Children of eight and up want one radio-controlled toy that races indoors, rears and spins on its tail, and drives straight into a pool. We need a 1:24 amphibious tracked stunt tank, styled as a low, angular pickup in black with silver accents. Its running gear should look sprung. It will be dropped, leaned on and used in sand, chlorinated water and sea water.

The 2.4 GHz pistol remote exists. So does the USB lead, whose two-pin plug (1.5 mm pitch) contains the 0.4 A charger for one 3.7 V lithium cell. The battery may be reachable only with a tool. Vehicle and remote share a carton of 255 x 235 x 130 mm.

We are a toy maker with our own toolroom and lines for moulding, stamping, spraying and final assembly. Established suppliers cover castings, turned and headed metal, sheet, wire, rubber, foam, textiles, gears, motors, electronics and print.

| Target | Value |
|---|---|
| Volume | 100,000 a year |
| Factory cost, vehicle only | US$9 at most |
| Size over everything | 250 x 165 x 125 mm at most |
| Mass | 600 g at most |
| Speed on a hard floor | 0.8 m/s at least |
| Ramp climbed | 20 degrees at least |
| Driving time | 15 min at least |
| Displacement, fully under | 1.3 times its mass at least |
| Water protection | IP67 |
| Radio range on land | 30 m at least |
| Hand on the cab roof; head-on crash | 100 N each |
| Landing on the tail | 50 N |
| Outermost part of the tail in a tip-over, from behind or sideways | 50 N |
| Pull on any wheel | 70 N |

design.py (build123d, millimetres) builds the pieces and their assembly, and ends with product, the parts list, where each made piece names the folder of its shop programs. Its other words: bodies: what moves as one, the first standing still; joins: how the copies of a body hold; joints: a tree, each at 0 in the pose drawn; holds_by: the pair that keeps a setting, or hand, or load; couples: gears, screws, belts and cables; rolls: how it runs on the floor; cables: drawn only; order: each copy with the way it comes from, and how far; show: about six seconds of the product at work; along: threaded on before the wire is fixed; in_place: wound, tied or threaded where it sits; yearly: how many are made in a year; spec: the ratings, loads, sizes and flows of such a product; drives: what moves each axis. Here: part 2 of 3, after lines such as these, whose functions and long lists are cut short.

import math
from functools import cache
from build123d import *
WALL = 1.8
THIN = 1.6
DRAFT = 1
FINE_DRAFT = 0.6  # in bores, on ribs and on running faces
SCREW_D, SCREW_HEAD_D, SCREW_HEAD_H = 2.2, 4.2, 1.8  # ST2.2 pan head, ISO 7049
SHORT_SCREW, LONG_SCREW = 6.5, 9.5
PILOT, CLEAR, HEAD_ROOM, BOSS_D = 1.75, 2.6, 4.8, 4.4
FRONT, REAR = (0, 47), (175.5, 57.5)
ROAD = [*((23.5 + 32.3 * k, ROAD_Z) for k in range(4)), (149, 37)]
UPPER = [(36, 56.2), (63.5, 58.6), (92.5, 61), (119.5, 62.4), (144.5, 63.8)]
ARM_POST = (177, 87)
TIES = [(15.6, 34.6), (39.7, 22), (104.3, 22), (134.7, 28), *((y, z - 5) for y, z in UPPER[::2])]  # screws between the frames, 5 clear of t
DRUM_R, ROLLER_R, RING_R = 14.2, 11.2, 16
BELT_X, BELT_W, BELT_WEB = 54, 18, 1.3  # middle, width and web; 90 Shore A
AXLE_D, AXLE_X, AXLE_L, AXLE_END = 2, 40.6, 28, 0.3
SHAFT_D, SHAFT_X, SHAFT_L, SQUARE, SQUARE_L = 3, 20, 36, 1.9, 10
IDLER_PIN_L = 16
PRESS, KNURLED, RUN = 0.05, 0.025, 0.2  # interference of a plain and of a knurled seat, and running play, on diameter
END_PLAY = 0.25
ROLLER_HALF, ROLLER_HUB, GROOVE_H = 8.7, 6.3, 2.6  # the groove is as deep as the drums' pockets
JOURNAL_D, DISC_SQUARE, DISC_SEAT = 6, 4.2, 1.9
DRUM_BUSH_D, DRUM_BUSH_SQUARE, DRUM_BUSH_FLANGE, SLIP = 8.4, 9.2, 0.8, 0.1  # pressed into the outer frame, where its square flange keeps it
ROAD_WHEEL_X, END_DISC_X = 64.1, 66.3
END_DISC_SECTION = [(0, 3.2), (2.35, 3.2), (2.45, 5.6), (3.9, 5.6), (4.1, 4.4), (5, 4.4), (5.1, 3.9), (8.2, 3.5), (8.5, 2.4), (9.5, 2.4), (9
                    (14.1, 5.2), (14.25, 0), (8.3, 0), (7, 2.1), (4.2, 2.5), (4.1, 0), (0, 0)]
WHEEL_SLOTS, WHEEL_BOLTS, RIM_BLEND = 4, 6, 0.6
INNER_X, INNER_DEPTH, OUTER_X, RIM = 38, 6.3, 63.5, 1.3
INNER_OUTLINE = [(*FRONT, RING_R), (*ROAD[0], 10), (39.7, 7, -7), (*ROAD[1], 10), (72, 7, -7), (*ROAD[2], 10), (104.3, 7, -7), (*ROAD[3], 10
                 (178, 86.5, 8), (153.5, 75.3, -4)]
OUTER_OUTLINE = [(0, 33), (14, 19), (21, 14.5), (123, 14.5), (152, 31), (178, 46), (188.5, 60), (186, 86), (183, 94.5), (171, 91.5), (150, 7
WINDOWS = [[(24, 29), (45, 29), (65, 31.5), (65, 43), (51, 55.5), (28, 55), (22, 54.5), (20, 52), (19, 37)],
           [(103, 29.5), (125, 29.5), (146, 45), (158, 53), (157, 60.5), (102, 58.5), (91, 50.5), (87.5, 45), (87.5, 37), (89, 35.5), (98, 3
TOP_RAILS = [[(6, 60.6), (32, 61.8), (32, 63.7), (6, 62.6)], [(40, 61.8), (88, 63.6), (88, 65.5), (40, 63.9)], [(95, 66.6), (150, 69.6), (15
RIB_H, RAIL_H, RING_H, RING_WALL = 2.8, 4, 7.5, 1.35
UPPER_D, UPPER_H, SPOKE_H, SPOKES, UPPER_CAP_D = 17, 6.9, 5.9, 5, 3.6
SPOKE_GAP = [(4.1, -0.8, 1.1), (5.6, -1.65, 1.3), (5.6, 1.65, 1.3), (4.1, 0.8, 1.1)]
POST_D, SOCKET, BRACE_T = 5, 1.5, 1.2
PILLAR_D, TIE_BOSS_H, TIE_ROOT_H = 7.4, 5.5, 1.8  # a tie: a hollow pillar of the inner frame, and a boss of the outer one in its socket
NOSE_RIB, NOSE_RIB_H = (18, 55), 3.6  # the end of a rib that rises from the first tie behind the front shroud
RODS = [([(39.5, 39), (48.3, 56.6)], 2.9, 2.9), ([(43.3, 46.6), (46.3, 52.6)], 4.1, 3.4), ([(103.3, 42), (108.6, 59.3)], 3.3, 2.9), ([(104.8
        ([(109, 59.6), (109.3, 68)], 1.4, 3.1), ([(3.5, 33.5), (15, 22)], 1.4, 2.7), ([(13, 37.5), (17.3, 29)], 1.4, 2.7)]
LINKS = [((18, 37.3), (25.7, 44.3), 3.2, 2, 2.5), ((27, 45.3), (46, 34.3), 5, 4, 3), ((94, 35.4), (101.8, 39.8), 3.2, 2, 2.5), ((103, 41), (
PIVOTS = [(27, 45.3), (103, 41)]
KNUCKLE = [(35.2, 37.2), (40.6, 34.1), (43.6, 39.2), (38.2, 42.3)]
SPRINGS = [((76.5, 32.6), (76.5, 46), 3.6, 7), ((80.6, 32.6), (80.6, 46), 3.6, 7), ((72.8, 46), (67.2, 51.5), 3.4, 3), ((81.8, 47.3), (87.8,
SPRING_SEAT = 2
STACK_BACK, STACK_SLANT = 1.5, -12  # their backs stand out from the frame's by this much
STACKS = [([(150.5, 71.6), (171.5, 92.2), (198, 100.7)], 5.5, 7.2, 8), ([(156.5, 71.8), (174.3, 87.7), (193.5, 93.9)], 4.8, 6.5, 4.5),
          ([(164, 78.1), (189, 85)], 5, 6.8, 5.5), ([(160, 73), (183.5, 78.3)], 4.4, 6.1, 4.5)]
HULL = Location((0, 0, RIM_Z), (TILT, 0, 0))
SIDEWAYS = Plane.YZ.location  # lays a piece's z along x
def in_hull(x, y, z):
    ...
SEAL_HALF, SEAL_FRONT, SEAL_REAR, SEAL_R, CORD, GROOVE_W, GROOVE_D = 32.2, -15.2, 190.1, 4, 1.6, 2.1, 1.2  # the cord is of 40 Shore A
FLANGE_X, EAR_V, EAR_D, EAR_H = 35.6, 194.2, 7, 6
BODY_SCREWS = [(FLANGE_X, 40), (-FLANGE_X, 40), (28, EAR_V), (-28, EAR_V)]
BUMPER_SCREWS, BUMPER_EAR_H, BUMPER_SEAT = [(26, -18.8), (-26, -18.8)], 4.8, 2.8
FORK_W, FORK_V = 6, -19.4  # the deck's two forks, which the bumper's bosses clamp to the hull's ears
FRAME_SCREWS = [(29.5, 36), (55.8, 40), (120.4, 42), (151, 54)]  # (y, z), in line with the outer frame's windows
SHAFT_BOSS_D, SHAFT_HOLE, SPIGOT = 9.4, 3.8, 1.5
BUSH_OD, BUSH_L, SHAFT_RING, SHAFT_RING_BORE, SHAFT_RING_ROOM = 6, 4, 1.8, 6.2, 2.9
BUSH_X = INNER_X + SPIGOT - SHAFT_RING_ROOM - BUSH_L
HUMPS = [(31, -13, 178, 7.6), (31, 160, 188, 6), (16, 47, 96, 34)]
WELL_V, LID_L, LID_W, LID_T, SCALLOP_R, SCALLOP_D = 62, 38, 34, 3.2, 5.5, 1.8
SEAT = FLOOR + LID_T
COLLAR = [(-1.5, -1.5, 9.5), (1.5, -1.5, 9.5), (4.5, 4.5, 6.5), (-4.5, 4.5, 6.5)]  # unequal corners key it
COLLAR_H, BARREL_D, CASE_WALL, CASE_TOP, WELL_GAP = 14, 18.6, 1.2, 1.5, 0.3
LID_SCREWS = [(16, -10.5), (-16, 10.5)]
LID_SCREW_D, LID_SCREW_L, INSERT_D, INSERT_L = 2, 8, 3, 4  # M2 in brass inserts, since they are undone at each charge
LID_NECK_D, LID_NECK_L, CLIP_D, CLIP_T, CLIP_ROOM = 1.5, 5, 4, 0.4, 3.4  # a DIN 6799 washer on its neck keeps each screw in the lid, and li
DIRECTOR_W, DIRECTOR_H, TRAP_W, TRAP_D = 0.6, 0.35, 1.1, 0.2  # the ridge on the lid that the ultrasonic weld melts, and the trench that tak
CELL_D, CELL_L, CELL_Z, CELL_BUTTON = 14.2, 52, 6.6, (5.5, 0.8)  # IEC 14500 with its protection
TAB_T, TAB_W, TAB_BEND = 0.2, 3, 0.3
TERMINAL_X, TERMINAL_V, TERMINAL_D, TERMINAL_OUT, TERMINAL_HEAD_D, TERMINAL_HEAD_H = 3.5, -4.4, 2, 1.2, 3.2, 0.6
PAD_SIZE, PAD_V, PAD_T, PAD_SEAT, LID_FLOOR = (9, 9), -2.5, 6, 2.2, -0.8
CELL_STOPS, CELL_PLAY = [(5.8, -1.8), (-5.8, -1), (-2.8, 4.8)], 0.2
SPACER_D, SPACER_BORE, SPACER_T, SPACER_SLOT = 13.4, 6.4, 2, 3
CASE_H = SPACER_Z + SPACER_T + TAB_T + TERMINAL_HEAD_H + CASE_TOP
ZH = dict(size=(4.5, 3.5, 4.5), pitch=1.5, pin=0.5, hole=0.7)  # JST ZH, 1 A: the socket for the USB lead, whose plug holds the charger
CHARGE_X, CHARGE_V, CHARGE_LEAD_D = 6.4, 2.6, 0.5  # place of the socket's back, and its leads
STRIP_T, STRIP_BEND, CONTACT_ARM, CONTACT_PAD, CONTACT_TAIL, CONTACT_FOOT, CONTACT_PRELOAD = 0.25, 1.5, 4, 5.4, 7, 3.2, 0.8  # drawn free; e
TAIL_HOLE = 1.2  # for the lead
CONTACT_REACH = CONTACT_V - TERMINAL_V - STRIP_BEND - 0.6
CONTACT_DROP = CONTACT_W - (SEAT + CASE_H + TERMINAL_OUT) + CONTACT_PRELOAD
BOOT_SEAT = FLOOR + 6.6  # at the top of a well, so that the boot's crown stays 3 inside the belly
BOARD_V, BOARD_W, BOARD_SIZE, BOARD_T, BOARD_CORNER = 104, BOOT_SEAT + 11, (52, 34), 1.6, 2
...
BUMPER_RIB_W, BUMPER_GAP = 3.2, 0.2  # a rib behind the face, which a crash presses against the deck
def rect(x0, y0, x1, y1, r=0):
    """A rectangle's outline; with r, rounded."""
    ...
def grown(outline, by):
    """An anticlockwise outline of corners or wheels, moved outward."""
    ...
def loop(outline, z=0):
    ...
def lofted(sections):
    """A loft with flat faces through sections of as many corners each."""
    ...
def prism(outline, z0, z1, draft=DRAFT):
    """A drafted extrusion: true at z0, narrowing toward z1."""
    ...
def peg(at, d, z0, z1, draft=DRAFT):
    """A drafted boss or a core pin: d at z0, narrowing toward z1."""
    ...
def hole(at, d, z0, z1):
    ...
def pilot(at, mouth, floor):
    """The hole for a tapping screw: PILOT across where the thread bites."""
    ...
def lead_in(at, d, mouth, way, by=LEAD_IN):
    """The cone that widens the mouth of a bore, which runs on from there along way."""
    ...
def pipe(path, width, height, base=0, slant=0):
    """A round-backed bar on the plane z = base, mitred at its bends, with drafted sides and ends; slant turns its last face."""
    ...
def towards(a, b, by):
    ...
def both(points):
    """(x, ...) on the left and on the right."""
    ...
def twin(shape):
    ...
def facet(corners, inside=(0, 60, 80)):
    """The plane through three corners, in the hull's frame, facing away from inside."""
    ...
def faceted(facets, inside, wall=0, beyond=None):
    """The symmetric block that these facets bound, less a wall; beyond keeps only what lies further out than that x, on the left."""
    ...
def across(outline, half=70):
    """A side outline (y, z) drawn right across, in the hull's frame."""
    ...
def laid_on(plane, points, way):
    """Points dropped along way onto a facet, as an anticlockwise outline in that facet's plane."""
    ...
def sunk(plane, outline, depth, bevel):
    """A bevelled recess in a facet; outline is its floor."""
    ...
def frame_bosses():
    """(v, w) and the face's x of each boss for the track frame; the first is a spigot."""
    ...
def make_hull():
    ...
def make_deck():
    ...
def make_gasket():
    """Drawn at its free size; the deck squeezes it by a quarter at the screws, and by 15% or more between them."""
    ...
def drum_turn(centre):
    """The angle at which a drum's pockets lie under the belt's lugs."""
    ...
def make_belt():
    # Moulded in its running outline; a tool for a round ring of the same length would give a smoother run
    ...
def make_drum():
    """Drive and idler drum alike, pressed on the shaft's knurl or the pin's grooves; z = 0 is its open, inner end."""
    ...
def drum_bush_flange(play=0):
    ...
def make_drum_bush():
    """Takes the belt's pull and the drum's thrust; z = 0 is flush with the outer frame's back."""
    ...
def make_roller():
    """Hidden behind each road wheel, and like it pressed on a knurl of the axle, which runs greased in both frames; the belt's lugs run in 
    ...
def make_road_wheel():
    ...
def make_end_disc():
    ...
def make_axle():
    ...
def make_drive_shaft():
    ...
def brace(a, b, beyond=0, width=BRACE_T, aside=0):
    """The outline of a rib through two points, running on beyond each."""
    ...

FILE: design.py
@cache
def inner_frame():
    tie, bearing = OUTER_X - INNER_X - TIE_BOSS_H, BELT_X - ROLLER_HUB - END_PLAY - INNER_X
    drum, rib_top = BELT_X - BELT_W / 2 - END_PLAY - INNER_X, INNER_DEPTH - 0.3
    with BuildPart() as frame:
        add(prism(INNER_OUTLINE, 0, INNER_DEPTH))
        add(prism(grown(INNER_OUTLINE, -RIM - 0.2), THIN, INNER_DEPTH, -DRAFT), mode=Mode.SUBTRACT)
        # ribs from rim to rim through the pillars and the axles' bearings, and one along the screws that hold it to the hull
        spine = [FRONT, TIES[0], *FRAME_SCREWS, REAR]
        crossings = [*zip(ROAD[:2] + ROAD[3:], FRAME_SCREWS), *zip((TIES[1], ROAD[2], TIES[3]), TIES[4:]), (TIES[2], (TIES[2][0], 50))]
        ribs = [brace(a, b) for a, b in (*zip(spine, spine[1:]), crossings[0])] + [brace(a, b, 28) for a, b in crossings[1:]]
        add([prism(rib, 1, rib_top, FINE_DRAFT) & prism(grown(INNER_OUTLINE, -RIM / 2), 0, INNER_DEPTH, 0) for rib in ribs])
        add([peg(at, HEAD_ROOM + 3.6, 1, rib_top) for at in FRAME_SCREWS])
        add([peg(at, HEAD_ROOM + 0.6, x - INNER_X + THIN, INNER_DEPTH, -DRAFT) for at, (_, x) in zip(FRAME_SCREWS, frame_bosses())], mode=Mode.SUBTRACT)
        # pillars through the belt's loop, bearings of the axles, and sockets for the hull's spigots and the arm's post
        add([peg(at, PILLAR_D, tie + SOCKET, 1, -FINE_DRAFT) for at in TIES])
        add([peg(at, POST_D, bearing, 1, -DRAFT) for at in ROAD] + [peg(at, JOURNAL_D + 0.6, drum, 1, -DRAFT) for at in (FRONT, REAR)])
        add([peg(REAR, SHAFT_BOSS_D + 3.4, 1, SPIGOT + THIN), peg(ARM_POST, POST_D + 3, 1, INNER_DEPTH + 0.7)])
        add([peg(REAR, SHAFT_BOSS_D + SLIP, SPIGOT, 0, -8), peg(FRAME_SCREWS[0], POST_D + 2 * RUN, SPIGOT, 0, -8)], mode=Mode.SUBTRACT)
        for at, seat in (ARM_POST, INNER_DEPTH - SOCKET), *((at, tie) for at in TIES):
            add([peg(at, BOSS_D + SLIP, seat, seat + 2 * SOCKET, -12), peg(at, HEAD_ROOM, seat - THIN, 0, -FINE_DRAFT), hole(at, CLEAR, 0, seat)], mode=Mode.SUBTRACT)
        add([peg(at, AXLE_D + RUN + 0.06, bearing, THIN, FINE_DRAFT) for at in ROAD] + [lead_in(at, AXLE_D + RUN, bearing, -1, 0.4) for at in ROAD], mode=Mode.SUBTRACT)
        add([peg(FRONT, SHAFT_D + RUN + 0.06, drum, 1.2, FINE_DRAFT), peg(REAR, SHAFT_D + 1, drum, 0)], mode=Mode.SUBTRACT)
        add([lead_in(FRONT, SHAFT_D + RUN, drum, -1, 0.4), *(hole(at, CLEAR, 0, 9) for at in FRAME_SCREWS)], mode=Mode.SUBTRACT)
    return frame.part


def coil(start, end, width, turns):
    pitch = (math.dist(start, end) - 2 * SPRING_SEAT) / turns
    spans = [(0.1, SPRING_SEAT - 0.2), *((SPRING_SEAT + pitch * (k + 0.2), SPRING_SEAT + pitch * (k + 0.8)) for k in range(turns))]
    spans += [(SPRING_SEAT + pitch * turns + 0.2, 2 * SPRING_SEAT + pitch * turns - 0.1)]
    return [pipe([start, end], width - 0.8, 3.5, 0.5), *(pipe([towards(start, end, by) for by in span], width, 3.9, 0.5) for span in spans)]


def link(start, end, width, ribs, height):
    pitch = width / ribs
    lands = [prism(brace(start, end, -0.2, 0.7 * pitch, pitch * (k - (ribs - 1) / 2)), height - 0.8, height, 10) for k in range(ribs)]
    return [prism(brace(start, end, 0, width), 0, height - 0.7), *lands]


def shroud():
    with BuildPart() as ring:
        add(peg((0, 0), 2 * RING_R, 0, RING_H))
        fillet(ring.faces().sort_by(Axis.Z)[-1].edges(), RIM_BLEND)
    return ring.part


def upper_wheel_face():
    """Flared spokes and a domed cap, which stand inside the wheel's rim."""
    with BuildPart() as wheel:
        add(peg((0, 0), UPPER_CAP_D, SPOKE_H - 1, UPPER_H + 1, 3))
        fillet(wheel.faces().sort_by(Axis.Z)[-1].edges(), 1.2)
        add([peg((0, 0), UPPER_D - 1.3, 1, SPOKE_H, 0), peg((0, 0), UPPER_CAP_D + 2, SPOKE_H, SPOKE_H + 0.6, 10)])
        with PolarLocations(0, SPOKES, start_angle=270):
            add(prism(SPOKE_GAP, SPOKE_H, THIN), mode=Mode.SUBTRACT)
    return wheel.part


@cache
def outer_frame():
    bearing, post = BELT_X + ROLLER_HUB + END_PLAY - OUTER_X, INNER_X + INNER_DEPTH - SOCKET - OUTER_X
    hub_seat = ROAD_WHEEL_X - END_PLAY - OUTER_X
    with BuildPart() as frame:
        # ribbed plate with two windows
        add(prism(OUTER_OUTLINE, 0, RIB_H))
        add(prism(grown(OUTER_OUTLINE, -RIM), THIN, RIB_H, -DRAFT), mode=Mode.SUBTRACT)
        add([prism(grown(window, RIM), 1, RIB_H) for window in WINDOWS] + [prism(rail, 0, RAIL_H) for rail in TOP_RAILS])
        add([prism(window, 0, RAIL_H, -DRAFT) for window in WINDOWS], mode=Mode.SUBTRACT)
        # dummy struts, dampers and springs
        add([pipe(*rod) for rod in RODS] + [peg(at, 5.4, 0, 3.5, 4) for at in PIVOTS] + [prism(KNUCKLE, 0, 3.5, 4)])
        add([part for strut in LINKS for part in link(*strut)])
        add([part for spring in SPRINGS for part in coil(*spring)])
        # exhaust stacks, hollow at the back
        for path, width, height, collar in STACKS:
            end = [towards(path[-1], path[-2], by) for by in (collar, 1.2)]
            add([pipe(path, width, height, STACK_BACK, STACK_SLANT), pipe(end, width + 0.8, height + 0.4, STACK_BACK, STACK_SLANT)])
        for path, width, height, _ in STACKS:
            hollow = pipe([towards(path[0], path[1], 2.5), *path[1:-1], towards(path[-1], path[-2], 1.5)], width - 2.6, height - 1.5, -0.5, STACK_SLANT)
            add(hollow.cut(peg(ARM_POST, BOSS_D + 0.6, -1, 9, -DRAFT)), mode=Mode.SUBTRACT)
        # shrouds of the end discs, and the dummy upper wheels, whose hubs are cored from the back
        with Locations(FRONT, REAR):
            add(shroud())
        add([peg(at, UPPER_D, 0, UPPER_H) for at in UPPER])
        add([peg(at, 2 * (RING_R - RING_WALL - 0.15), THIN, 9, -FINE_DRAFT) for at in (FRONT, REAR)] + [peg(at, UPPER_D - 2.6, THIN, 9, -DRAFT) for at in UPPER], mode=Mode.SUBTRACT)
        add([peg(at, DRUM_BUSH_D + 3.4, 1, END_DISC_X - END_PLAY - OUTER_X) for at in (FRONT, REAR)])
        with Locations(*UPPER):
            add(upper_wheel_face())
        add([peg(at, UPPER_CAP_D - 0.4, 0, SPOKE_H - 0.8) for at in UPPER], mode=Mode.SUBTRACT)
        # at the back: bearings of the axles, bosses of the ties, sockets for the drums' bushes, and the arm's post
        add([peg(at, POST_D + 3.4, 0.5, hub_seat - 1.5) for at in ROAD] + [peg(at, POST_D + 0.2, 0, bearing) for at in ROAD])
        add([peg(ARM_POST, BOSS_D, post, 1.2, -FINE_DRAFT), *(peg(at, BOSS_D, -TIE_BOSS_H, 0, -DRAFT) for at in TIES)])
        add([peg(at, PILLAR_D + 0.2, 0, -TIE_ROOT_H, 35) for at in TIES[:4]] + [prism(brace(TIES[0], NOSE_RIB), 0, -NOSE_RIB_H)])
        add([peg(at, POST_D + 0.4, hub_seat, RIB_H, -DRAFT) for at in ROAD] + [hole(at, AXLE_D + RUN, -9, 9) for at in ROAD], mode=Mode.SUBTRACT)
        add([lead_in(at, AXLE_D + RUN, bearing, 1) for at in ROAD] + [hole(at, DRUM_BUSH_D - PRESS, 0, 9) for at in (FRONT, REAR)], mode=Mode.SUBTRACT)
        add([Pos(*at) * drum_bush_flange(RUN) for at in (FRONT, REAR)], mode=Mode.SUBTRACT)
        add([pilot(ARM_POST, post, post + 12), *(pilot(at, -TIE_BOSS_H, 0) for at in TIES)], mode=Mode.SUBTRACT)
    return frame.part


def handed(shape, about=Plane.XY):
    with BuildPart() as other:
        add(shape)
        mirror(about=about, mode=Mode.REPLACE)
    return other.part


def make_left_inner_frame():
    return inner_frame()


def make_right_inner_frame():
    return handed(inner_frame())


def make_left_outer_frame():
    return outer_frame()


def make_right_outer_frame():
    return handed(outer_frame())


# ================================================================ Gearbox
def teeth(count, shift):
    """An involute wheel's face, 20 degrees, with a tooth on +x."""
    pitch, angle = MODULE * count / 2, math.radians(20)
    base, tip, root = pitch * math.cos(angle), pitch + MODULE * (1 + shift), pitch - MODULE * (1.25 - shift)
    involute = lambda a: math.tan(a) - a
    half = lambda r: (MODULE * (math.pi / 2 + 2 * shift * math.tan(angle)) - BACKLASH / 2) / (2 * pitch) + involute(angle) - involute(math.acos(min(base / r, 1)))
    low, edges = max(base, root), []
    for k in range(count):
        at = lambda r, side, k=k: Vector(r, 0).rotate(Axis.Z, math.degrees(math.tau * k / count + side * half(r)))
        edges += [Edge.make_three_point_arc(at(root, -1), at((low + tip) / 2, -1), at(tip, -1)), Edge.make_line(at(tip, -1), at(tip, 1)),
                  Edge.make_three_point_arc(at(tip, 1), at((low + tip) / 2, 1), at(root, 1)), Edge.make_line(at(root, 1), at(root, -1, k + 1))]
    return Face(Wire(edges))


def gear_turns():
    """The angles at which second gear, first gear and pinion mesh, with the output gear at 0."""
    turns, angle = [], 0
    for (small, large), wheel, pinion in zip(STAGES[::-1], ((0, 0), SECOND, FIRST), (SECOND, FIRST, MOTOR)):
        way = math.degrees(math.atan2(pinion[1] - wheel[1], pinion[0] - wheel[0]))
        angle = way + 180 + 180 / small - (angle - way) * large / small
        turns.append(angle % 360)
    return turns


def make_pinion():
    with BuildPart() as pinion:
        extrude(teeth(STAGES[0][0], SHIFT), PINION_W)
        add([hole((0, 0), MOTOR_SHAFT_D - PRESS, 0, PINION_W), peg((0, 0), MOTOR_SHAFT_D + 0.3, 0, 0.4, 25)], mode=Mode.SUBTRACT)
    return pinion.part


def compound_gear(stage):
    """The wheel of that stage with the pinion of the next; z = 0 is the wheel's inner face."""
    (low, high), top = GEAR_Z[stage], GEAR_Z[stage + 1][1] + 0.05
    with BuildPart() as gear:
        extrude(teeth(STAGES[stage][1], -SHIFT), high - low)
        with BuildSketch():
            Circle(MODULE * STAGES[stage][1] / 2 - 2)
            Circle(2.3, mode=Mode.SUBTRACT)
        extrude(amount=1.2, mode=Mode.SUBTRACT)
        extrude(Pos(Z=high - low) * teeth(STAGES[stage + 1][0], SHIFT), top - high)
        add(hole((0, 0), GEAR_PIN_D + RUN / 2, 0, top - low), mode=Mode.SUBTRACT)
    return gear.part


def make_first_gear():
    return compound_gear(0)


def make_second_gear():
    return compound_gear(1)


def make_output_gear():
    low, high = GEAR_Z[2]
    inner, outer, side = PLATE_Z + 0.2 - low, COVER_Z + PLATE_T + 0.8 - low, SQUARE / 2 + 0.03
    with BuildPart() as gear:
        extrude(teeth(STAGES[2][1], -SHIFT), high - low)
        with BuildSketch(Plane.XY.offset(high - low)):
            Circle(MODULE * STAGES[2][1] / 2 - 2)
            Circle(3.4, mode=Mode.SUBTRACT)
        extrude(amount=-1.4, mode=Mode.SUBTRACT)
        add([peg((0, 0), OUTPUT_HUB_D, 0, GEAR_Z[0][0] - low, FINE_DRAFT), hole((0, 0), INNER_JOURNAL_D, 0, inner), hole((0, 0), OUTER_JOURNAL_D, 1, outer)])
        add(prism(rect(-side, -side, side, side), SHAFT_X - 0.5 - low, outer, -FINE_DRAFT), mode=Mode.SUBTRACT)
        add([peg((0, 0), SQUARE - 0.2, SHAFT_X - low, inner, FINE_DRAFT), prism(rect(-side, -side, side, side), outer - 1.2, outer, -22)], mode=Mode.SUBTRACT)  # a square funnel turns the shaft into line
    return gear.part


def motor_pocket():
    x, y = MOTOR_D / 2 + 0.3, MOTOR_RISE + MOTOR_FLATS / 2 + 0.3
    return rect(MOTOR[0] - x, -y, MOTOR[0] + x, y, 4)


def make_gearbox_half():
    """Carries one motor's nose and its train, and backs the other motor."""
    top, other, front = PLATE_Z + PLATE_T, (MOTOR[0], -MOTOR_RISE), MOUNTS[1][0] - 3.3
    socket = (CASE_PEG[0], -CASE_PEG[1])
    with BuildPart() as half:
        with BuildSketch(Plane.XY.offset(PLATE_Z)):
            add(Face(loop([(0, 0, 10.2), (*COVER_SCREWS[0], 3.6), (MOTOR[0] + 6.5, 11.7, 5.8), (MOTOR[0] - 6.5, 11.7, 5.8), (front + 2.4, 0, 2.6), (MOTOR[0] - 6.5, -11.7, 5.8), (MOTOR[0] + 6.5, -11.7, 5.8)])))
        extrude(amount=PLATE_T)
        add(prism(grown(motor_pocket(), PLATE_T + 0.05), PLATE_Z, 0, FINE_DRAFT))
        add([peg(CASE_SCREW, HEAD_ROOM + 2.8, PLATE_Z, 0, FINE_DRAFT), prism([(*COVER_SCREWS[1], BOSS_D / 2 + 0.2), (COVER_SCREWS[1][0] + 3, COVER_SCREWS[1][1], BOSS_D / 2 + 0.2)], PLATE_Z, 0, FINE_DRAFT),
             peg(COVER_SCREWS[0], BOSS_D, PLATE_Z, PLATE_Z - 4)])
        add([prism(rect(x0, -WEB_T / 2 - 0.1, x1, WEB_T / 2 + 0.1), PLATE_Z, 0.3, FINE_DRAFT) for x0, x1 in ((MOTOR[0] + 11, MOUNTS[0][0] + 4), (front + 0.3, MOTOR[0] - 11))])
        add([peg(at, CASE_PEG_D + 2.4, PLATE_Z, 0, FINE_DRAFT) for at in (CASE_PEG, socket)] + [hole(CASE_PEG, CASE_PEG_D, 0, -CASE_PEG_L)])
        chamfer(half.faces().sort_by(Axis.Z)[0].edges(), 0.4)
        add([prism(motor_pocket(), 0, PLATE_Z, FINE_DRAFT), hole(socket, CASE_PEG_D + SLIP, 0, CASE_PEG_L + 1), peg(socket, CASE_PEG_D + 0.2, top, 5), peg(CASE_PEG, CASE_PEG_D + 0.2, top, 5)], mode=Mode.SUBTRACT)
        add(prism(rect(MOTOR[0] - 13, -13, MOTOR[0] - 8, -7.2), PLATE_Z, -1, -DRAFT), mode=Mode.SUBTRACT)  # way out for the motor's leads
        add(peg(other, MOTOR_BACK_D - 1.4, PLATE_Z, MOTOR_L + MOTOR_BACK_H - PLATE_Z + 0.05))
        add(peg(other, MOTOR_BACK_D - 3.8, PLATE_Z, 9, -DRAFT), mode=Mode.SUBTRACT)
        add(peg(SECOND, 4.4, PLATE_Z, PLATE_Z - 1.2))
        add([peg(at, d, top, z - END_PLAY) for at, d, z in (((0, 0), 7, GEAR_Z[0][0]), (FIRST, 4.4, GEAR_Z[0][0]), (SECOND, 4.4, GEAR_Z[1][0]))])
        add([hole((0, 0), INNER_JOURNAL_D + RUN, PLATE_Z, 25), hole(MOTOR, MOTOR_BOSS_D + 0.1, PLATE_Z, 25), hole(FIRST, GEAR_PIN_D, PLATE_Z, 25), hole(SECOND, GEAR_PIN_D, GEAR_PIN_Z, 25)], mode=Mode.SUBTRACT)
        add([hole(CASE_SCREW, CLEAR, 0, 3), peg(CASE_SCREW, HEAD_ROOM, THIN, top, -FINE_DRAFT), pilot(COVER_SCREWS[1], 0, top / 2), *(pilot(at, top, top / 2) for at in COVER_SCREWS)], mode=Mode.SUBTRACT)
        add([Plane.XZ * prism([(x, -2, CLEAR / 2 + 0.15), (x, z, CLEAR / 2 - 0.05)], -WEB_T, WEB_T, 0) for x, z in MOUNTS], mode=Mode.SUBTRACT)  # notches for the mounting screws
    return half.part


def make_gear_cover():
    """z = 0 is its rim."""
    base = PLATE_Z + PLATE_T
    ceiling, pin_top = COVER_Z - base, GEAR_PIN_Z + GEAR_PIN_L + 0.1 - base
    with BuildPart() as cover:
        add(prism(CHAMBER, 0, ceiling + PLATE_T))
        add([prism([(*at, 3), (*root, 3.6)], 0, THIN) for at, root in zip(COVER_SCREWS, ((COVER_SCREWS[0][0], 7), (-25, 0)))])
        add(prism(grown(CHAMBER, -RIM), 0, ceiling), mode=Mode.SUBTRACT)
        add([peg(at, 4.4, ceiling + 1, pin_top + 0.9) for at in (FIRST, SECOND)] + [peg((0, 0), OUTPUT_BOSS_D, ceiling + 1, pin_top + 0.9)])
        add([peg(at, d, ceiling + 1, z + END_PLAY - base) for at, d, z in (((0, 0), 7.8, GEAR_Z[2][1]), (SECOND, 4.4, GEAR_Z[2][1]), (FIRST, 4, GEAR_Z[1][1]))])
        add([hole(at, GEAR_PIN_D + 0.05, 0, pin_top) for at in (FIRST, SECOND)] + [hole((0, 0), OUTER_JOURNAL_D + RUN, 0, 20)], mode=Mode.SUBTRACT)
        add([hole(at, CLEAR, 0, THIN) for at in COVER_SCREWS], mode=Mode.SUBTRACT)
    return cover.part


# ================================================================ Battery module and switch parts; z = 0 is the seat
def terminals():
    return both([(TERMINAL_X, TERMINAL_V)])


def charge_socket_room(floor, mouth, draft):
    half = (ZH["size"][1] + SLIP) / 2
    return prism(rect(CHARGE_X, CHARGE_V - half, LID_L / 2, CHARGE_V + half), floor, mouth, -draft)


def charge_notch():
    return charge_socket_room(ZH["size"][0] + SLIP, 0, 3)


def make_battery_case():
    with BuildPart() as case:
        add([prism(COLLAR, 0, COLLAR_H, FINE_DRAFT), peg((0, 0), BARREL_D, COLLAR_H - 1, CASE_H, FINE_DRAFT)])
        fillet(case.edges().sort_by(Axis.Z)[-1], 1.2)
        add([prism(grown(COLLAR, -CASE_WALL), 0, COLLAR_H - CASE_WALL, FINE_DRAFT), peg((0, 0), BARREL_D - 2 * CASE_WALL, COLLAR_H - 2, CASE_H - CASE_TOP, FINE_DRAFT)], mode=Mode.SUBTRACT)
        add([hole(at, TERMINAL_D - KNURLED, COLLAR_H, CASE_H) for at in terminals()], mode=Mode.SUBTRACT)
        add(charge_notch(), mode=Mode.SUBTRACT)
    return case.part


def make_battery_lid():
    """Drawn as welded."""
    with BuildPart() as lid:
        add(prism(rect(-LID_L / 2, -LID_W / 2, LID_L / 2, LID_W / 2, 1), 0, -LID_T))
        add([peg(at, 2 * SCALLOP_R, -LID_T, SCALLOP_D - LID_T, 5) for at in both([(LID_L / 2 - 1, y) for _, y in LID_SCREWS])], mode=Mode.SUBTRACT)
        add(prism(grown(COLLAR, -CASE_WALL - 0.08), 0, 2.5))  # spigot that places the case for welding
        add(prism(grown(COLLAR, -2 * CASE_WALL), 2.5, LID_FLOOR), mode=Mode.SUBTRACT)
        with Locations((0, PAD_V)):
            with GridLocations(3, 0, 3, 1):
                add(prism(rect(-0.65, -PAD_SIZE[1] / 2, 0.65, PAD_SIZE[1] / 2), LID_FLOOR, PAD_SEAT))  # ribs under the pad
        add([peg(at, 2, CELL_Z - CELL_PLAY, LID_FLOOR, -DRAFT) for at in CELL_STOPS])
        # cradle of the charging socket, with a slot for its pins
        add(prism(rect(CHARGE_X - CASE_WALL, CHARGE_V - 3, 9.4, CHARGE_V + 3), LID_FLOOR, 2.5))
        add([charge_socket_room(0, 3, FINE_DRAFT), prism(rect(CHARGE_X - 3, CHARGE_V - 0.5, CHARGE_X + 1, CHARGE_V + 0.5), 0, 3, -DRAFT)], mode=Mode.SUBTRACT)
        add([hole(at, CLEAR, 0, -LID_T) for at in LID_SCREWS], mode=Mode.SUBTRACT)
    return lid.part


def weld_band(width, z0, z1, draft):
    """A band that runs round under the middle of the case's rim, but for the socket's notch."""
    line = grown(COLLAR, -CASE_WALL / 2)
    return prism(grown(line, width / 2), z0, z1, draft).cut(prism(grown(line, -width / 2), z0, z1, -draft), charge_socket_room(-1, 1, 3))


def make_battery_lid_blank():
    """As moulded, with an energy director in a flash trap."""
    with BuildPart() as lid:
        add(make_battery_lid())
        add(weld_band(TRAP_W, 0, -TRAP_D, 20), mode=Mode.SUBTRACT)
        add(weld_band(DIRECTOR_W, -TRAP_D, DIRECTOR_H, 23))
    return lid.part


def make_cell_pad():
    """Drawn at its free thickness."""
    with BuildPart() as pad:
        with BuildSketch():
            RectangleRounded(*PAD_SIZE, 2)
        extrude(amount=PAD_T)
    return pad.part


def make_cell_spacer():
    """Self-adhesive; backs the terminals, and keeps the minus tab off the cell's button. The charging lead lies in its slot."""
    with BuildPart() as spacer:
        with BuildSketch():
            Circle(SPACER_D / 2)
            Circle(SPACER_BORE / 2, mode=Mode.SUBTRACT)
            Rectangle(SPACER_SLOT, SPACER_D, align=(Align.CENTER, Align.MIN), mode=Mode.SUBTRACT)
        extrude(amount=SPACER_T)
    return spacer.part


def tab_line(plus):
    """The middle of a cell tab as (radius, z): from the cell's end to the shelf under its terminal."""
    shelf, terminal = CASE_H - CASE_TOP - TERMINAL_HEAD_H - TAB_T / 2, math.hypot(TERMINAL_X, TERMINAL_V)
    foot, rise, end = (CELL_Z + CELL_L + TAB_T / 2, 2.4, terminal + 1.6) if plus else (CELL_Z - TAB_T / 2, CELL_D / 2 + 0.15, terminal - 1.6)
    return [(-2, foot), (rise, foot), (rise, shelf), (end, shelf)]


def cell_tab(plus):
    with BuildPart() as tab:
        with BuildSketch(Plane.XZ):
            with BuildLine():
                FilletPolyline(*tab_line(plus), radius=TAB_BEND + TAB_T / 2)
            trace(line_width=TAB_T)
        extrude(amount=TAB_W / 2, both=True)
    return tab.part


def make_plus_tab():
    return cell_tab(True)


def make_minus_tab():
    return cell_tab(False)


def terminal_section():
    """z = 0 is under the head, which lies inside the case."""
    r, head, tip = TERMINAL_D / 2, TERMINAL_HEAD_D / 2, CASE_TOP + TERMINAL_OUT
    return [(0, -TERMINAL_HEAD_H), (head, -TERMINAL_HEAD_H), (head, 0), (r, 0), (r, tip - 0.3), (r - 0.3, tip), (0, tip)]


def make_battery_terminal():
    with BuildPart() as terminal:
        with BuildSketch(Plane.XZ):
            Polygon(*terminal_section(), align=None)
        revolve(axis=Axis.Z)
    return terminal.part


def contact_outline():
    """The contact's flat part, round its screw hole at the origin; the arm points to -y."""
    a, p = CONTACT_ARM / 2, CONTACT_PAD / 2
    return [(a, -p - 0.8), (p, -p + 0.4), (p, p - 0.4), (a, p + 0.8), (a, CONTACT_TAIL), (-a, CONTACT_TAIL), (-a, p + 0.8), (-p, p - 0.4), (-p, -p + 0.4), (-a, -p - 0.8)]


def make_battery_contact():
    t = STRIP_T
    with BuildPart() as contact:
        with BuildSketch(Plane.YZ):
            with BuildLine():
                FilletPolyline((-1.5, t / 2), (-CONTACT_REACH, t / 2), (-CONTACT_REACH, t / 2 - CONTACT_DROP), (-CONTACT_REACH - CONTACT_FOOT, t / 2 - CONTACT_DROP), radius=STRIP_BEND + t / 2)
            trace(line_width=t)
        extrude(amount=CONTACT_ARM / 2, both=True)
        with BuildSketch():
            Polygon(*contact_outline(), align=None)
            Circle(CLEAR / 2 - 0.1, mode=Mode.SUBTRACT)
            with Locations((0, CONTACT_TAIL - 1.5)):
                Circle(TAIL_HOLE / 2, mode=Mode.SUBTRACT)
        extrude(amount=t)
    return contact.part


def make_switch_boot():
    """A cone that folds in through the switch's stroke. z = 0 is its seat; the flange is drawn at its free thickness."""
    r, crown, across_wall = BOOT_HOLE / 2 - 0.2, BOOT_CROWN_D / 2, 4 / 3 * BOOT_WALL
    plunger = BOARD_W - SWITCH_OUT - BOOT_GAP - BOOT_SEAT
    with BuildPart() as boot:
        with BuildSketch(Plane.XZ) as section:
            Polygon((0, -BOOT_DEPTH), (crown, -BOOT_DEPTH), (r, 0), (BOOT_FLANGE_D / 2, 0), (BOOT_FLANGE_D / 2, BOOT_FLANGE_T), (r - BOOT_WALL, BOOT_FLANGE_T), (r - across_wall, 0),
                    (crown - 0.1, across_wall - BOOT_DEPTH), (2.2, across_wall - BOOT_DEPTH), (2, plunger), (0, plunger), align=None)
            fillet(section.vertices().group_by(Axis.Y)[0].sort_by(Axis.X)[-1], 1)
        revolve(axis=Axis.Z)
    return boot.part

def make_boot_clamp():
    """z = 0 lies on the hull's two bosses."""
    foot = BOOT_FLANGE_T - BOOT_SQUEEZE - CLAMP_BOSS_H
    with BuildPart() as clamp:
        add(prism([(-CLAMP_X, 0, 3), (0, 0, SLEEVE_D / 2 + 0.6), (CLAMP_X, 0, 3), (0, 0, SLEEVE_D / 2 + 0.6)], 0, CLAMP_T))
        add(peg((0, 0), SLEEVE_D, foot, 0, -DRAFT))
        add([peg((0, 0), SLEEVE_D - 2.6, foot, CLAMP_T, -DRAFT), *(hole(at, CLEAR, 0, CLAMP_T) for at in both([(CLAMP_X, 0)]))], mode=Mode.SUBTRACT)
    return clamp.part


def board_holes():
    """(x, y, d) of the holes for screws, switch, sockets and aerial."""
    holes = [(*at, CLEAR) for at in BOARD_SCREWS] + [(*AERIAL_AT, AERIAL_D + 0.2)]
    holes += [(SWITCH_AT[0] + i * SWITCH_PINS[0], SWITCH_AT[1] + j * SWITCH_PINS[1] / 2, SWITCH_HOLE) for j in (1, -1) for i in (-1, 0, 1)]
    return holes + [(x + s * kind["pitch"] / 2, y, kind["hole"]) for (x, y), kind in ((BATTERY_PLUG_AT, VH), *((at, XH) for at in MOTOR_PLUGS_AT)) for s in (-1, 1)]


def make_receiver_board():
    with BuildPart() as board:
        with BuildSketch():
            RectangleRounded(*BOARD_SIZE, BOARD_CORNER)
            for x, y, d in board_holes():
                with Locations((x, y)):
                    Circle(d / 2, mode=Mode.SUBTRACT)
        extrude(amount=BOARD_T)
    return board.part


# ================================================================ Body, windows, cages and bumper, in the hull's frame
CABIN_MIDDLE, BED_MIDDLE = (0, 60, 80), (0, 150, 83)


def below_hem():
    """All under the body's lower edge, but for the bed's tub."""
    return across([(HEM[0][0], -20), (HEM[-1][0], -20), *HEM[::-1]]) - faceted(BED_HOLLOW, BED_MIDDLE, -BODY_WALL)


def body_blocks(wall=0):
    """Cabin, doors, skirts, tabs and bed as one solid; with a wall, the room inside them."""
    wings = [faceted(SKIRT, (37, 60, 70), wall, 36.4 - wall / 4), faceted(TAB, (37, 143, 72), wall * 0.8, 36.6 - wall / 2)]
    whole = faceted(CABIN, CABIN_MIDDLE, wall).fuse(faceted(DOOR, (0, 50, 70), wall), faceted(BED, BED_MIDDLE, wall), *(w for wing in wings for w in twin(wing)))
    return whole - faceted(BED_HOLLOW, BED_MIDDLE, -wall)


def windscreen_outline():
    return laid_on(facet(HOOD), [(x, y, 0) for x, y in WINDSCREEN], (0, 0, 1))


def side_window_plane():
    """The left flank, with x along the window's lower edge."""
    flank = facet(FLANK)
    a, b = (flank.from_local_coords(p) for p in sorted(laid_on(flank, [(0, *p) for p in SIDE_WINDOW[:2]], (1, 0, 0))))
    return Plane(a, x_dir=b - a, z_dir=flank.z_dir)


def side_window_outline():
    return laid_on(side_window_plane(), [(0, *p) for p in SIDE_WINDOW], (1, 0, 0))


def cage_pegs(spots, d, below, above):
    return [hole((p.X, p.Y), d, p.Z - below, p.Z + above) for p in (in_hull(*at) for at in both(spots))]


@cache
def body_skin():
    """The body's outside with its surface details, before it is hollowed."""
    roof, back, floor = facet(ROOF), facet(BED_HOLLOW[4], (0, 60, 80)), facet(BED_HOLLOW[0], (0, 150, 0))
    rim = facet(BED_TOP, BED_MIDDLE)
    lay = lambda plane, points: laid_on(plane, [(x, y, 0) for x, y in points], (0, 0, 1))
    with BuildPart() as skin:
        add(body_blocks())
        add(twin(raised(*SILL_PANEL)) + twin(raised(*BUTTRESS_STRIP)) + twin(faceted(REAR_PANEL, (36, 160, 84), 0, 35.5)))
        add(sunk(rim, lay(rim, BED_BEVEL), 1.1, 50), mode=Mode.SUBTRACT)
        add([sunk(facet(HOOD), grown(windscreen_outline(), 0.1), PANE_SINK, 35), sunk(roof, lay(roof, ROOF_PANEL), 0.6, 45), sunk(back, lay(back, BACK_PANEL), 0.5, 62)], mode=Mode.SUBTRACT)
        add(twin(sunk(side_window_plane(), grown(side_window_outline(), 0.1), PANE_SINK, 60)), mode=Mode.SUBTRACT)
        add(roof * peg(lay(roof, rect(0, 81, 1, 82))[0], 4, -1, -0.1, 20))
        ribs = [(k - (BED_RIBS - 1) / 2) * BED_RIB_PITCH for k in range(BED_RIBS)]
        add([floor * prism(lay(floor, rect(x - BED_RIB_W / 2, 124, x + BED_RIB_W / 2, 189)), -0.2, BED_RIB_H, 15) for x in ribs])
        add([rim * prism(lay(rim, rect(x - CLEAT_W / 2, y, x + CLEAT_W / 2, y + CLEAT_L)), -0.2, 1, 10) for x, y in both([(x, y) for x in CLEATS_X for y in CLEATS_Y])])
        # louvres and a latch on each side, as steps that look upward
        for k in range(LOUVRES):
            z = LOUVRE_FIRST + k * LOUVRE_PITCH
            add(twin(louvre(z, *LOUVRE_SPAN, 39.7 - 0.48 * k)))
        add(twin(louvre(86.6, 132.5, 136, 36.9)))
    return skin.part


def raised(corners, outline):
    """A bevelled panel on the left side."""
    plane = facet(corners)
    return plane * prism(laid_on(plane, [(0, *p) for p in outline], (1, 0, 0)), 0, -0.6, -62)


def louvre(z, front, rear, x):
    """A rib along the bed's side: its top looks up and out, and its face runs down into the one below."""
    rise = 0.04 * (rear - front)
    facets = [[(x, front, z), (x, rear, z + rise), (x - 2, front, z + 0.5)], [(x, front, z), (x, rear, z + rise), (x + 0.06, front, z - 3)],
              [(x, front, z), (x - 2, front - 1, z), (x, front, z - 3)], [(x, rear, z), (x - 2, rear + 1, z), (x, rear + 0.5, z - 3)], UNDER]
    return faceted(facets, (36, (front + rear) / 2, z - 2), 0, 35.5)


def gate_relief(plane, outline):
    """A hole under the middle of a pane, for the mark of its gate."""
    middle = plane.offset(-PANE_SINK).from_local_coords(Face(loop(outline)).center())
    return hole((middle.X, middle.Y), GATE_RELIEF, middle.Z - 6, middle.Z + 4)


def make_body():
    with BuildPart() as body:
        add(body_skin())
        add([body_blocks(BODY_WALL), below_hem()], mode=Mode.SUBTRACT)
        inside = body_blocks(BODY_WALL / 2)
        add([peg(at, BOSS_D, 0, 30, -FINE_DRAFT) & inside for at in BODY_SCREWS])
        ribs = [prism(brace((x, EAR_V), (x, EAR_V + 8)), TAIL_RIB_W, 20, -FINE_DRAFT) for x in TAIL_RIBS_X]
        ribs += [prism(brace(at, root[:2]), root[2], 20, -FINE_DRAFT) for at, root in zip(BODY_SCREWS[2:], both([TAIL_BRACE]))]
        add([rib & inside for rib in ribs])
        add([pilot(at, 0, 11) for at in BODY_SCREWS], mode=Mode.SUBTRACT)
        add(cage_pegs(RAIL_PEGS + CAGE_PEGS, CAGE_PEG_D + 0.3, CAGE_PEG_L + 3, 2), mode=Mode.SUBTRACT)
        add([gate_relief(facet(HOOD), windscreen_outline()), *twin(gate_relief(side_window_plane(), side_window_outline()))], mode=Mode.SUBTRACT)
    return body.part


def pane(outline):
    with BuildPart() as glass:
        add(prism(outline, 0, PANE_T, 8))
    return glass.part


def make_windscreen():
    return pane(windscreen_outline())


def make_left_window():
    return pane(side_window_outline())


def make_right_window():
    return handed(make_left_window(), Plane.YZ)


def rail_line():
    return [(in_hull(x, y, z), height) for x, y, z, height in RAIL]


def rail_at(v):
    """The underside of the front cage's rail at v."""
    line = [p for p, _ in rail_line()]
    a, b = next((a, b) for a, b in zip(line, line[1:]) if v <= b.Y)
    return a + (b - a) * ((v - a.Y) / (b.Y - a.Y))


def bar(stations, width):
    """A chamfered bar through (underside, height) stations."""
    shape = [(-0.5, 0), (0.5, 0), (0.47, 0.65), (0.25, 1), (-0.25, 1), (-0.47, 0.65)]
    return lofted([[p + Vector(a * width, 0, b * height) for a, b in shape] for p, height in stations])


def make_front_cage():
    line = rail_line()
    with BuildPart() as cage:
        add(twin(bar(line, RAIL_W)))
        # sleeves over both ends and over the knee at the roof's front, which stands on a foot
        knee = line[3][0]
        spot = lambda k, by: (rail_at(line[k][0].Y + by), RAIL[k][3])
        for sleeve in [spot(0, 0.3), *line[1:3], spot(2, 7)], [spot(3, -2.5), line[3], spot(3, 4)], [spot(4, -4), *line[4:6], spot(6, -0.3)]:
            add(twin(bar([(p, height + 0.45) for p, height in sleeve], RAIL_W + 0.9)))
        foot = prism(rect(knee.X - RAIL_W / 2 + 0.2, knee.Y - 1.5, knee.X + RAIL_W / 2 - 0.2, knee.Y + 2), knee.Z + 0.5, knee.Z - 3, 3)
        add(twin(foot - faceted([HOOD, ROOF], CABIN_MIDDLE, -0.05)))
        for y in CROSS_BARS:
            v = in_hull(0, y, 109).Y
            a, b = rail_at(v - 1.3), rail_at(v + 1.3)
            section = [(a.Y, a.Z), (b.Y, b.Z), (b.Y - 0.1, b.Z + 1.8), (b.Y - 0.7, b.Z + 2.6), (a.Y + 0.7, a.Z + 2.6), (a.Y + 0.1, a.Z + 1.8)]
            add(SIDEWAYS * prism(section, -a.X, a.X, 0))
        add(cage_pegs(RAIL_PEGS, CAGE_PEG_D, CAGE_PEG_L, 0.8))
    return cage.part


def under_rear_cage():
    """All that the rear cage stands on and over; its steps lean 4 degrees, where the mould's halves shut on each other."""
    under_bars = [prism(rect(19, front, 27.3, rear), 25, 45, 4) & faceted([TENT[0], UNDER], BED_MIDDLE, CAGE_SIDE_T) for front, rear in ((104, 130.8), (133, 151.8))]
    return faceted(TENT, BED_MIDDLE, CAGE_T).fuse(faceted(CABIN, CABIN_MIDDLE, -0.05), across(rect(60, 20, 220, BED_RIM_Z + 0.05)), *(s for bar in under_bars for s in twin(bar)))


def make_rear_cage():
    low, high, half = 17, 45, CAGE_BAR_W / 2
    with BuildPart() as cage:
        add(twin(prism(CAGE_SIDE, low + 11, high)) + twin(prism(CAGE_SIDE, low + 11, low, -DRAFT)))
        add([prism(rect(-23, v - half, 23, v + half), 31, high) for v in CAGE_CROSS])
        add([prism(rect(x - 1, CAGE_CROSS[0], x + 1, CAGE_CROSS[1]), 31, high) for x in (CAGE_INNER_X, -CAGE_INNER_X)])
        add([tie for v in CAGE_TIES for tie in twin(prism(rect(CAGE_INNER_X, v - 1, 23, v + 1), 31, high))])
        add(faceted(TENT, BED_MIDDLE), mode=Mode.INTERSECT)
        add(twin(prism(CAGE_SLEEVE, low + 5, high) & faceted(TENT, BED_MIDDLE, -0.4)))
        add(under_rear_cage(), mode=Mode.SUBTRACT)
        rim = facet(BED_TOP, BED_MIDDLE)
        add([rim * peg(tuple(rim.to_local_coords(in_hull(*at)))[:2], CAGE_FOOT_D, 0.05, 1.2, 12) for at in both([(x + 0.7, y + 0.6, z) for x, y, z in CAGE_PEGS])])
        add(cage_pegs(CAGE_PEGS, CAGE_PEG_D, CAGE_PEG_L, 0.6))
    return cage.part


def bumper_blocks(wall=0):
    return faceted(BUMPER_MIDDLE, (0, 0, 55), wall).fuse(*twin(faceted(BUMPER_WINGS, (20, 0, 55), wall, 15)))


def panel(low, high, z0, z1):
    """A trapezium on the bumper's face."""
    return laid_on(facet(BUMPER_FRONT), [(-low, 0, z0), (low, 0, z0), (high, 0, z1), (-high, 0, z1)], (0, 1, 0))


def bumper_lip():
    low, high, z0, z1, proud = BUMPER_LIP
    sections = (panel(low - 0.2, high - 0.2, z0 + 0.4, z1 + 0.45), -BUMPER_WALL), (panel(low, high, z0, z1), -0.01), (grown(panel(low, high, z0, z1), -proud / 3), proud)
    return facet(BUMPER_FRONT) * lofted([[(*p, z) for p in outline] for outline, z in sections])


@cache
def bumper_skin():
    front = facet(BUMPER_FRONT)
    with BuildPart() as skin:
        add(bumper_blocks())
        add(sunk(front, grown(panel(*BUMPER_RECESS[:4]), -0.4), BUMPER_RECESS[4], 25), mode=Mode.SUBTRACT)
        add([front * prism(panel(*step[:4]), -1.2, -step[4], 25) for step in BUMPER_STEPS])
    return skin.part


def behind_bumper():
    return faceted([FACE[1], CORNER[1], *CHIN], CABIN_MIDDLE, -0.5)


def make_bumper():
    with BuildPart() as bumper:
        add(bumper_skin())
        add(bumper_blocks(BUMPER_WALL + 0.2), mode=Mode.SUBTRACT)
        add(across(BUMPER_HEM), mode=Mode.INTERSECT)
        add(bumper_lip())
        add(behind_bumper(), mode=Mode.SUBTRACT)
        # bosses, whose heels stand on the hull's ears and whose toes clamp the deck's forks
        for x, v in BUMPER_SCREWS:
            add(Plane.XZ * prism(rect(x - FORK_W / 2 - 0.1, -0.04, x + FORK_W / 2 + 0.1, 8.6), -v + 4.5, -v - 2.8, FINE_DRAFT) & bumper_blocks(0.01))
            add(Plane.XZ * prism(rect(x - FORK_W / 2 - RUN, -1, x + FORK_W / 2 + RUN, WALL), -FORK_V + RUN, -v - 4, 0), mode=Mode.SUBTRACT)
        x, v = BUMPER_SCREWS[0]
        rib = prism(rect(1.5 - x, BUMPER_RIB_W - BRACE_T / 2 - 0.1, x - 1.5, BUMPER_RIB_W + BRACE_T / 2 + 0.1), -v + 2, -HUMPS[0][1] + BUMPER_GAP, FINE_DRAFT)
        add(Plane.XZ * rib & bumper_blocks(BUMPER_WALL - 0.2))
        add([hole(at, PILOT, -1, LONG_SCREW - BUMPER_SEAT + 0.5) for at in BUMPER_SCREWS], mode=Mode.SUBTRACT)
    return bumper.part


# ================================================================ Bought parts
UP = (Align.CENTER, Align.CENTER, Align.MIN)
DOWN = (Align.CENTER, Align.CENTER, Align.MAX)


def screw(length):
    with BuildPart() as part:
        with BuildSketch(Plane.XZ):
            Polygon((0, -length), (0.2, -length), (SCREW_D / 2, 1.8 - length), (SCREW_D / 2, 0), (SCREW_HEAD_D / 2, 0), (SCREW_HEAD_D / 2, 1.05), (1.4, SCREW_HEAD_H), (0, SCREW_HEAD_H), align=None)
        revolve(axis=Axis.Z)
        with BuildSketch(Plane.XY.offset(SCREW_HEAD_H)):
            Rectangle(2.2, 0.5)
            Rectangle(0.5, 2.2)
        extrude(amount=-0.9, mode=Mode.SUBTRACT)
    return part.part


def make_battery_screw():
    r, neck, head = LID_SCREW_D / 2, LID_NECK_D / 2, 1.6
    with BuildPart() as part:
        with BuildSketch(Plane.XZ):
            Polygon((0, -LID_SCREW_L), (r - 0.25, -LID_SCREW_L), (r, 0.25 - LID_SCREW_L), (r, -LID_NECK_L), (neck, -LID_NECK_L), (neck, 0),
                    (2 * r, 0), (2 * r, 0.8), (1.2, head), (0, head), align=None)
        revolve(axis=Axis.Z)
        with BuildSketch(Plane.XY.offset(head)):
            Rectangle(2, 0.5)
            Rectangle(0.5, 2)
        extrude(amount=-0.8, mode=Mode.SUBTRACT)
    return part.part


def make_screw_retainer():
    with BuildPart() as washer:
        with BuildSketch():
            Circle(CLIP_D / 2)
            Circle((LID_NECK_D - PRESS) / 2, mode=Mode.SUBTRACT)
            Rectangle(CLIP_D, 0.85 * LID_NECK_D, align=(Align.MIN, Align.CENTER), mode=Mode.SUBTRACT)
        extrude(amount=CLIP_T)
    return washer.part


def make_battery_insert():
    with BuildPart() as insert:
        Cylinder(INSERT_D / 2, INSERT_L, align=DOWN)
        Cylinder(LID_SCREW_D / 2, INSERT_L, align=DOWN, mode=Mode.SUBTRACT)
    return insert.part


def dowel(d, length):
    with BuildPart() as pin:
        Cylinder(d / 2, length, align=UP)
        chamfer(pin.edges().filter_by(GeomType.CIRCLE), d / 10)
    return pin.part


def o_ring(bore, cord):
    with BuildPart() as ring:
        Torus((bore + cord) / 2, cord / 2)
    return ring.part


def make_bush():
    with BuildPart() as bush:
        Cylinder(BUSH_OD / 2, BUSH_L, align=UP)
        Cylinder(SHAFT_D / 2 + 0.02, BUSH_L, align=UP, mode=Mode.SUBTRACT)
        chamfer(bush.edges().filter_by(GeomType.CIRCLE), 0.2)
    return bush.part


def make_motor():
    with BuildPart() as motor:
        for less, top, length in (0, 0, MOTOR_L - MOTOR_CAP), (1, MOTOR_CAP - MOTOR_L, MOTOR_CAP):  # can and end cap
            with BuildSketch(Plane.XY.offset(top)):
                Circle((MOTOR_D - less) / 2)
                Rectangle(MOTOR_D, MOTOR_FLATS - less, mode=Mode.INTERSECT)
            extrude(amount=-length)
        fillet(motor.faces().sort_by(Axis.Z)[-1].edges(), 0.9)
        Cylinder(MOTOR_BOSS_D / 2, MOTOR_BOSS_H, align=UP)
        Cylinder(MOTOR_SHAFT_D / 2 + 0.02, 2 * MOTOR_BOSS_H + 2, mode=Mode.SUBTRACT)
        with Locations((0, 0, -MOTOR_L)):
            Cylinder(MOTOR_BACK_D / 2, MOTOR_BACK_H, align=DOWN)
            with Locations(*both([(MOTOR_TAB_X, 0)])):
                Box(0.4, 2, MOTOR_TABS, align=DOWN)
    return motor.part


def make_motor_shaft():
    with BuildPart() as shaft:
        with Locations((0, 0, MOTOR_SHAFT_L)):
            Cylinder(MOTOR_SHAFT_D / 2, MOTOR_SHAFT_L + MOTOR_BOSS_H + 0.9, align=DOWN)
        chamfer(shaft.edges().group_by(Axis.Z)[-1], 0.2)
    return shaft.part


def make_capacitor():
    """Its two leads are bent to the motor's tags."""
    x, y = MOTOR_TAB_X - 0.45, -MOTOR_BACK_D / 2 - 1.3
    with BuildPart() as capacitor:
        with BuildLine() as lead:
            FilletPolyline((-x, 0.8), (-x, y), (x, y), (x, 0.8), radius=1.5)
        with BuildSketch(Plane(lead.line @ 0, z_dir=lead.line % 0)):
            Circle(0.25)
        sweep(path=lead.line)
        with Locations((0, y, 0)):
            Box(4, 2.2, 2.8)
    return capacitor.part


def make_cell():
    with BuildPart() as cell:
        Cylinder(CELL_D / 2, CELL_L - CELL_BUTTON[1], align=UP)
        fillet(cell.edges().filter_by(GeomType.CIRCLE), 0.5)
        Cylinder(CELL_BUTTON[0] / 2, CELL_L, align=UP)
    return cell.part


def make_switch():
    with BuildPart() as body:
        Box(SWITCH_W, SWITCH_W, SWITCH_H, align=UP)
        with Locations((0, 0, SWITCH_H)):
            Box(SWITCH_STEM + 0.2, SWITCH_STEM + 0.2, 3, mode=Mode.SUBTRACT)
        with Locations((0, 0, SWITCH_H - 0.7)):
            Box(SWITCH_STEM + 1.2, SWITCH_STEM + 1.2, SWITCH_TRAVEL + 1.1, align=DOWN, mode=Mode.SUBTRACT)
        with GridLocations(*SWITCH_PINS, 3, 2):
            Box(0.6, 0.3, 3.5, align=DOWN)
    return body.part


def make_switch_stem():
    with BuildPart() as stem:
        with Locations((0, 0, SWITCH_H - 1.75)):
            Box(SWITCH_STEM + 1, SWITCH_STEM + 1, 1, align=UP)
            Box(SWITCH_STEM, SWITCH_STEM, SWITCH_OUT - SWITCH_H + 1.75, align=UP)
    return stem.part


def socket(size, pitch, pin, hole):
    with BuildPart() as header:
        Box(*size, align=UP)
        with Locations((0, 0, 2)):
            Box(size[0] - 1.6, size[1] - 1.6, size[2], align=UP, mode=Mode.SUBTRACT)
            with Locations((0, size[1] / 2, 0)):
                Box(1.6, 2, size[2], align=UP, mode=Mode.SUBTRACT)  # keyway
        with Locations(*both([(pitch / 2, 0)])):
            Box(pin, pin, 3.4, align=DOWN)
    return header.part


def plug(size, pitch, pin, hole):
    with BuildPart() as housing:
        with Locations((0, 0, 2)):
            Box(size[0] - 1.6 + PRESS, size[1] - 1.6 + PRESS, size[2], align=UP)  # its friction lock grips the socket
            with Locations((0, 0.4, 0)):
                Box(1.4, size[1] - 0.8, size[2], align=UP)  # key
    return housing.part


# ================================================================ Places
SIDES = (1, -1)


def on_side(side, at, x, turn=0):
    """A round piece at (y, z), with its own z pointing outward from x."""
    return Pos(side * x, *at) * SIDEWAYS * Rot(0, 0, turn) * Rot(90 - 90 * side, 0, 0)


def in_gearbox(side, at=(0, 0), z=0, turn=0):
    return GEARBOX * Rot(90 - 90 * side, 0, 0) * Pos(*at, z) * Rot(0, 0, turn)


def from_above(at, w):
    return HULL * Pos(*at, w)


def from_below(at, w):
    return HULL * Pos(*at, w) * Rot(180, 0, 0)


WELL = HULL * Pos(0, WELL_V, SEAT)
TAB_TURN = math.degrees(math.atan2(TERMINAL_V, TERMINAL_X))
CHARGE_SOCKET = WELL * Pos(CHARGE_X, CHARGE_V, ZH["size"][0] / 2) * Rot(0, 90, 0)
BOARD = HULL * Pos(0, BOARD_V, BOARD_W)
SWITCH = BOARD * Pos(*SWITCH_AT) * Rot(180, 0, 0)
WINDOW = side_window_plane().offset(-PANE_SINK + 0.05)
RIGHT_WINDOW = Plane((-WINDOW.origin.X, WINDOW.origin.Y, WINDOW.origin.Z), x_dir=(WINDOW.x_dir.X, -WINDOW.x_dir.Y, -WINDOW.x_dir.Z), z_dir=(-WINDOW.z_dir.X, WINDOW.z_dir.Y, WINDOW.z_dir.Z))

if __name__ == "__main__":
    short, long = screw(SHORT_SCREW), screw(LONG_SCREW)
    belt, drum, roller, wheel, disc, axle, shaft = make_belt(), make_drum(), make_roller(), make_road_wheel(), make_end_disc(), make_axle(), make_drive_shaft()
    half, cover, motor, rotor, capacitor = make_gearbox_half(), make_gear_cover(), make_motor(), make_motor_shaft(), make_capacitor()
    pinion, first, second, output = make_pinion(), make_first_gear(), make_second_gear(), make_output_gear()
    gear_pin, idler_pin, bush, ring = dowel(GEAR_PIN_D, GEAR_PIN_L), dowel(SHAFT_D, IDLER_PIN_L), make_bush(), o_ring(SHAFT_D, SHAFT_RING)
    contact, terminal, motor_socket, motor_plug = make_battery_contact(), make_battery_terminal(), socket(**XH), plug(**XH)
    drum_bush, insert, battery_screw, retainer = make_drum_bush(), make_battery_insert(), make_battery_screw(), make_screw_retainer()
    second_turn, first_turn, pinion_turn = gear_turns()
    assembly = Compound(children=[
        HULL * make_hull(),  # Hull-1
        HULL * make_deck(),  # Deck-1
        HULL * Pos(Z=-GROOVE_D / 2) * make_gasket(),  # Hull gasket-1
        HULL * make_body(),  # Body-1
        HULL * facet(HOOD).offset(-PANE_SINK + 0.05).location * make_windscreen(),  # Windscreen-1
        HULL * WINDOW.location * make_left_window(),  # Left window-1
        HULL * RIGHT_WINDOW.location * make_right_window(),  # Right window-1
        HULL * make_front_cage(),  # Front cage-1
        HULL * make_rear_cage(),  # Rear cage-1
        HULL * make_bumper(),  # Bumper-1
        Pos(INNER_X) * SIDEWAYS * make_left_inner_frame(),  # Left inner frame-1
        Pos(-INNER_X) * SIDEWAYS * make_right_inner_frame(),  # Right inner frame-1
        Pos(OUTER_X) * SIDEWAYS * make_left_outer_frame(),  # Left outer frame-1
        Pos(-OUTER_X) * SIDEWAYS * make_right_outer_frame(),  # Right outer frame-1
        *[Pos(s * BELT_X) * SIDEWAYS * belt for s in SIDES],  # Track belt
        *[on_side(s, at, BELT_X - BELT_W / 2, drum_turn(at)) * drum for at in (REAR, FRONT) for s in SIDES],  # Drum
        *[on_side(s, at, OUTER_X) * drum_bush for at in (REAR, FRONT) for s in SIDES],  # Drum bush
        *[on_side(s, at, END_DISC_X, drum_turn(at)) * disc for at in (REAR, FRONT) for s in SIDES],  # End disc
        *[on_side(s, at, END_DISC_X + END_DISC_SECTION[0][1]) * short for at in (REAR, FRONT) for s in SIDES],  # Disc screw
        *[on_side(s, FRONT, SHAFT_X + SHAFT_L - IDLER_PIN_L) * idler_pin for s in SIDES],  # Idler pin
        *[on_side(s, at, BELT_X) * roller for s in SIDES for at in ROAD],  # Roller
        *[on_side(s, at, AXLE_X) * axle for s in SIDES for at in ROAD],  # Axle
        *[on_side(s, at, ROAD_WHEEL_X) * wheel for s in SIDES for at in ROAD],  # Road wheel
        *[in_gearbox(s, z=SHAFT_X) * shaft for s in SIDES],  # Drive shaft
        *[on_side(s, REAR, BUSH_X) * bush for s in SIDES],  # Shaft bush
        *[on_side(s, REAR, BUSH_X + BUSH_L + SHAFT_RING / 2 + 0.3) * ring for s in SIDES],  # Shaft seal
        *[in_gearbox(s) * half for s in SIDES],  # Gearbox half
        *[in_gearbox(s, z=PLATE_Z + PLATE_T) * cover for s in SIDES],  # Gear cover
        *[in_gearbox(s, MOTOR, PLATE_Z) * motor for s in SIDES],  # Motor
        *[in_gearbox(s, MOTOR, PLATE_Z) * rotor for s in SIDES],  # Motor shaft
        *[in_gearbox(s, MOTOR, PLATE_Z - MOTOR_L - 1.9) * capacitor for s in SIDES],  # Suppression capacitor
        *[in_gearbox(s, MOTOR, PINION_Z, pinion_turn) * pinion for s in SIDES],  # Pinion
        *[in_gearbox(s, FIRST, GEAR_Z[0][0], first_turn) * first for s in SIDES],  # First gear
        *[in_gearbox(s, SECOND, GEAR_Z[1][0], second_turn) * second for s in SIDES],  # Second gear
        *[in_gearbox(s, z=GEAR_Z[2][0]) * output for s in SIDES],  # Output gear
        *[in_gearbox(s, at, GEAR_PIN_Z) * gear_pin for s in SIDES for at in (FIRST, SECOND)],  # Gear pin
        BOARD * make_receiver_board(),  # Receiver board-1
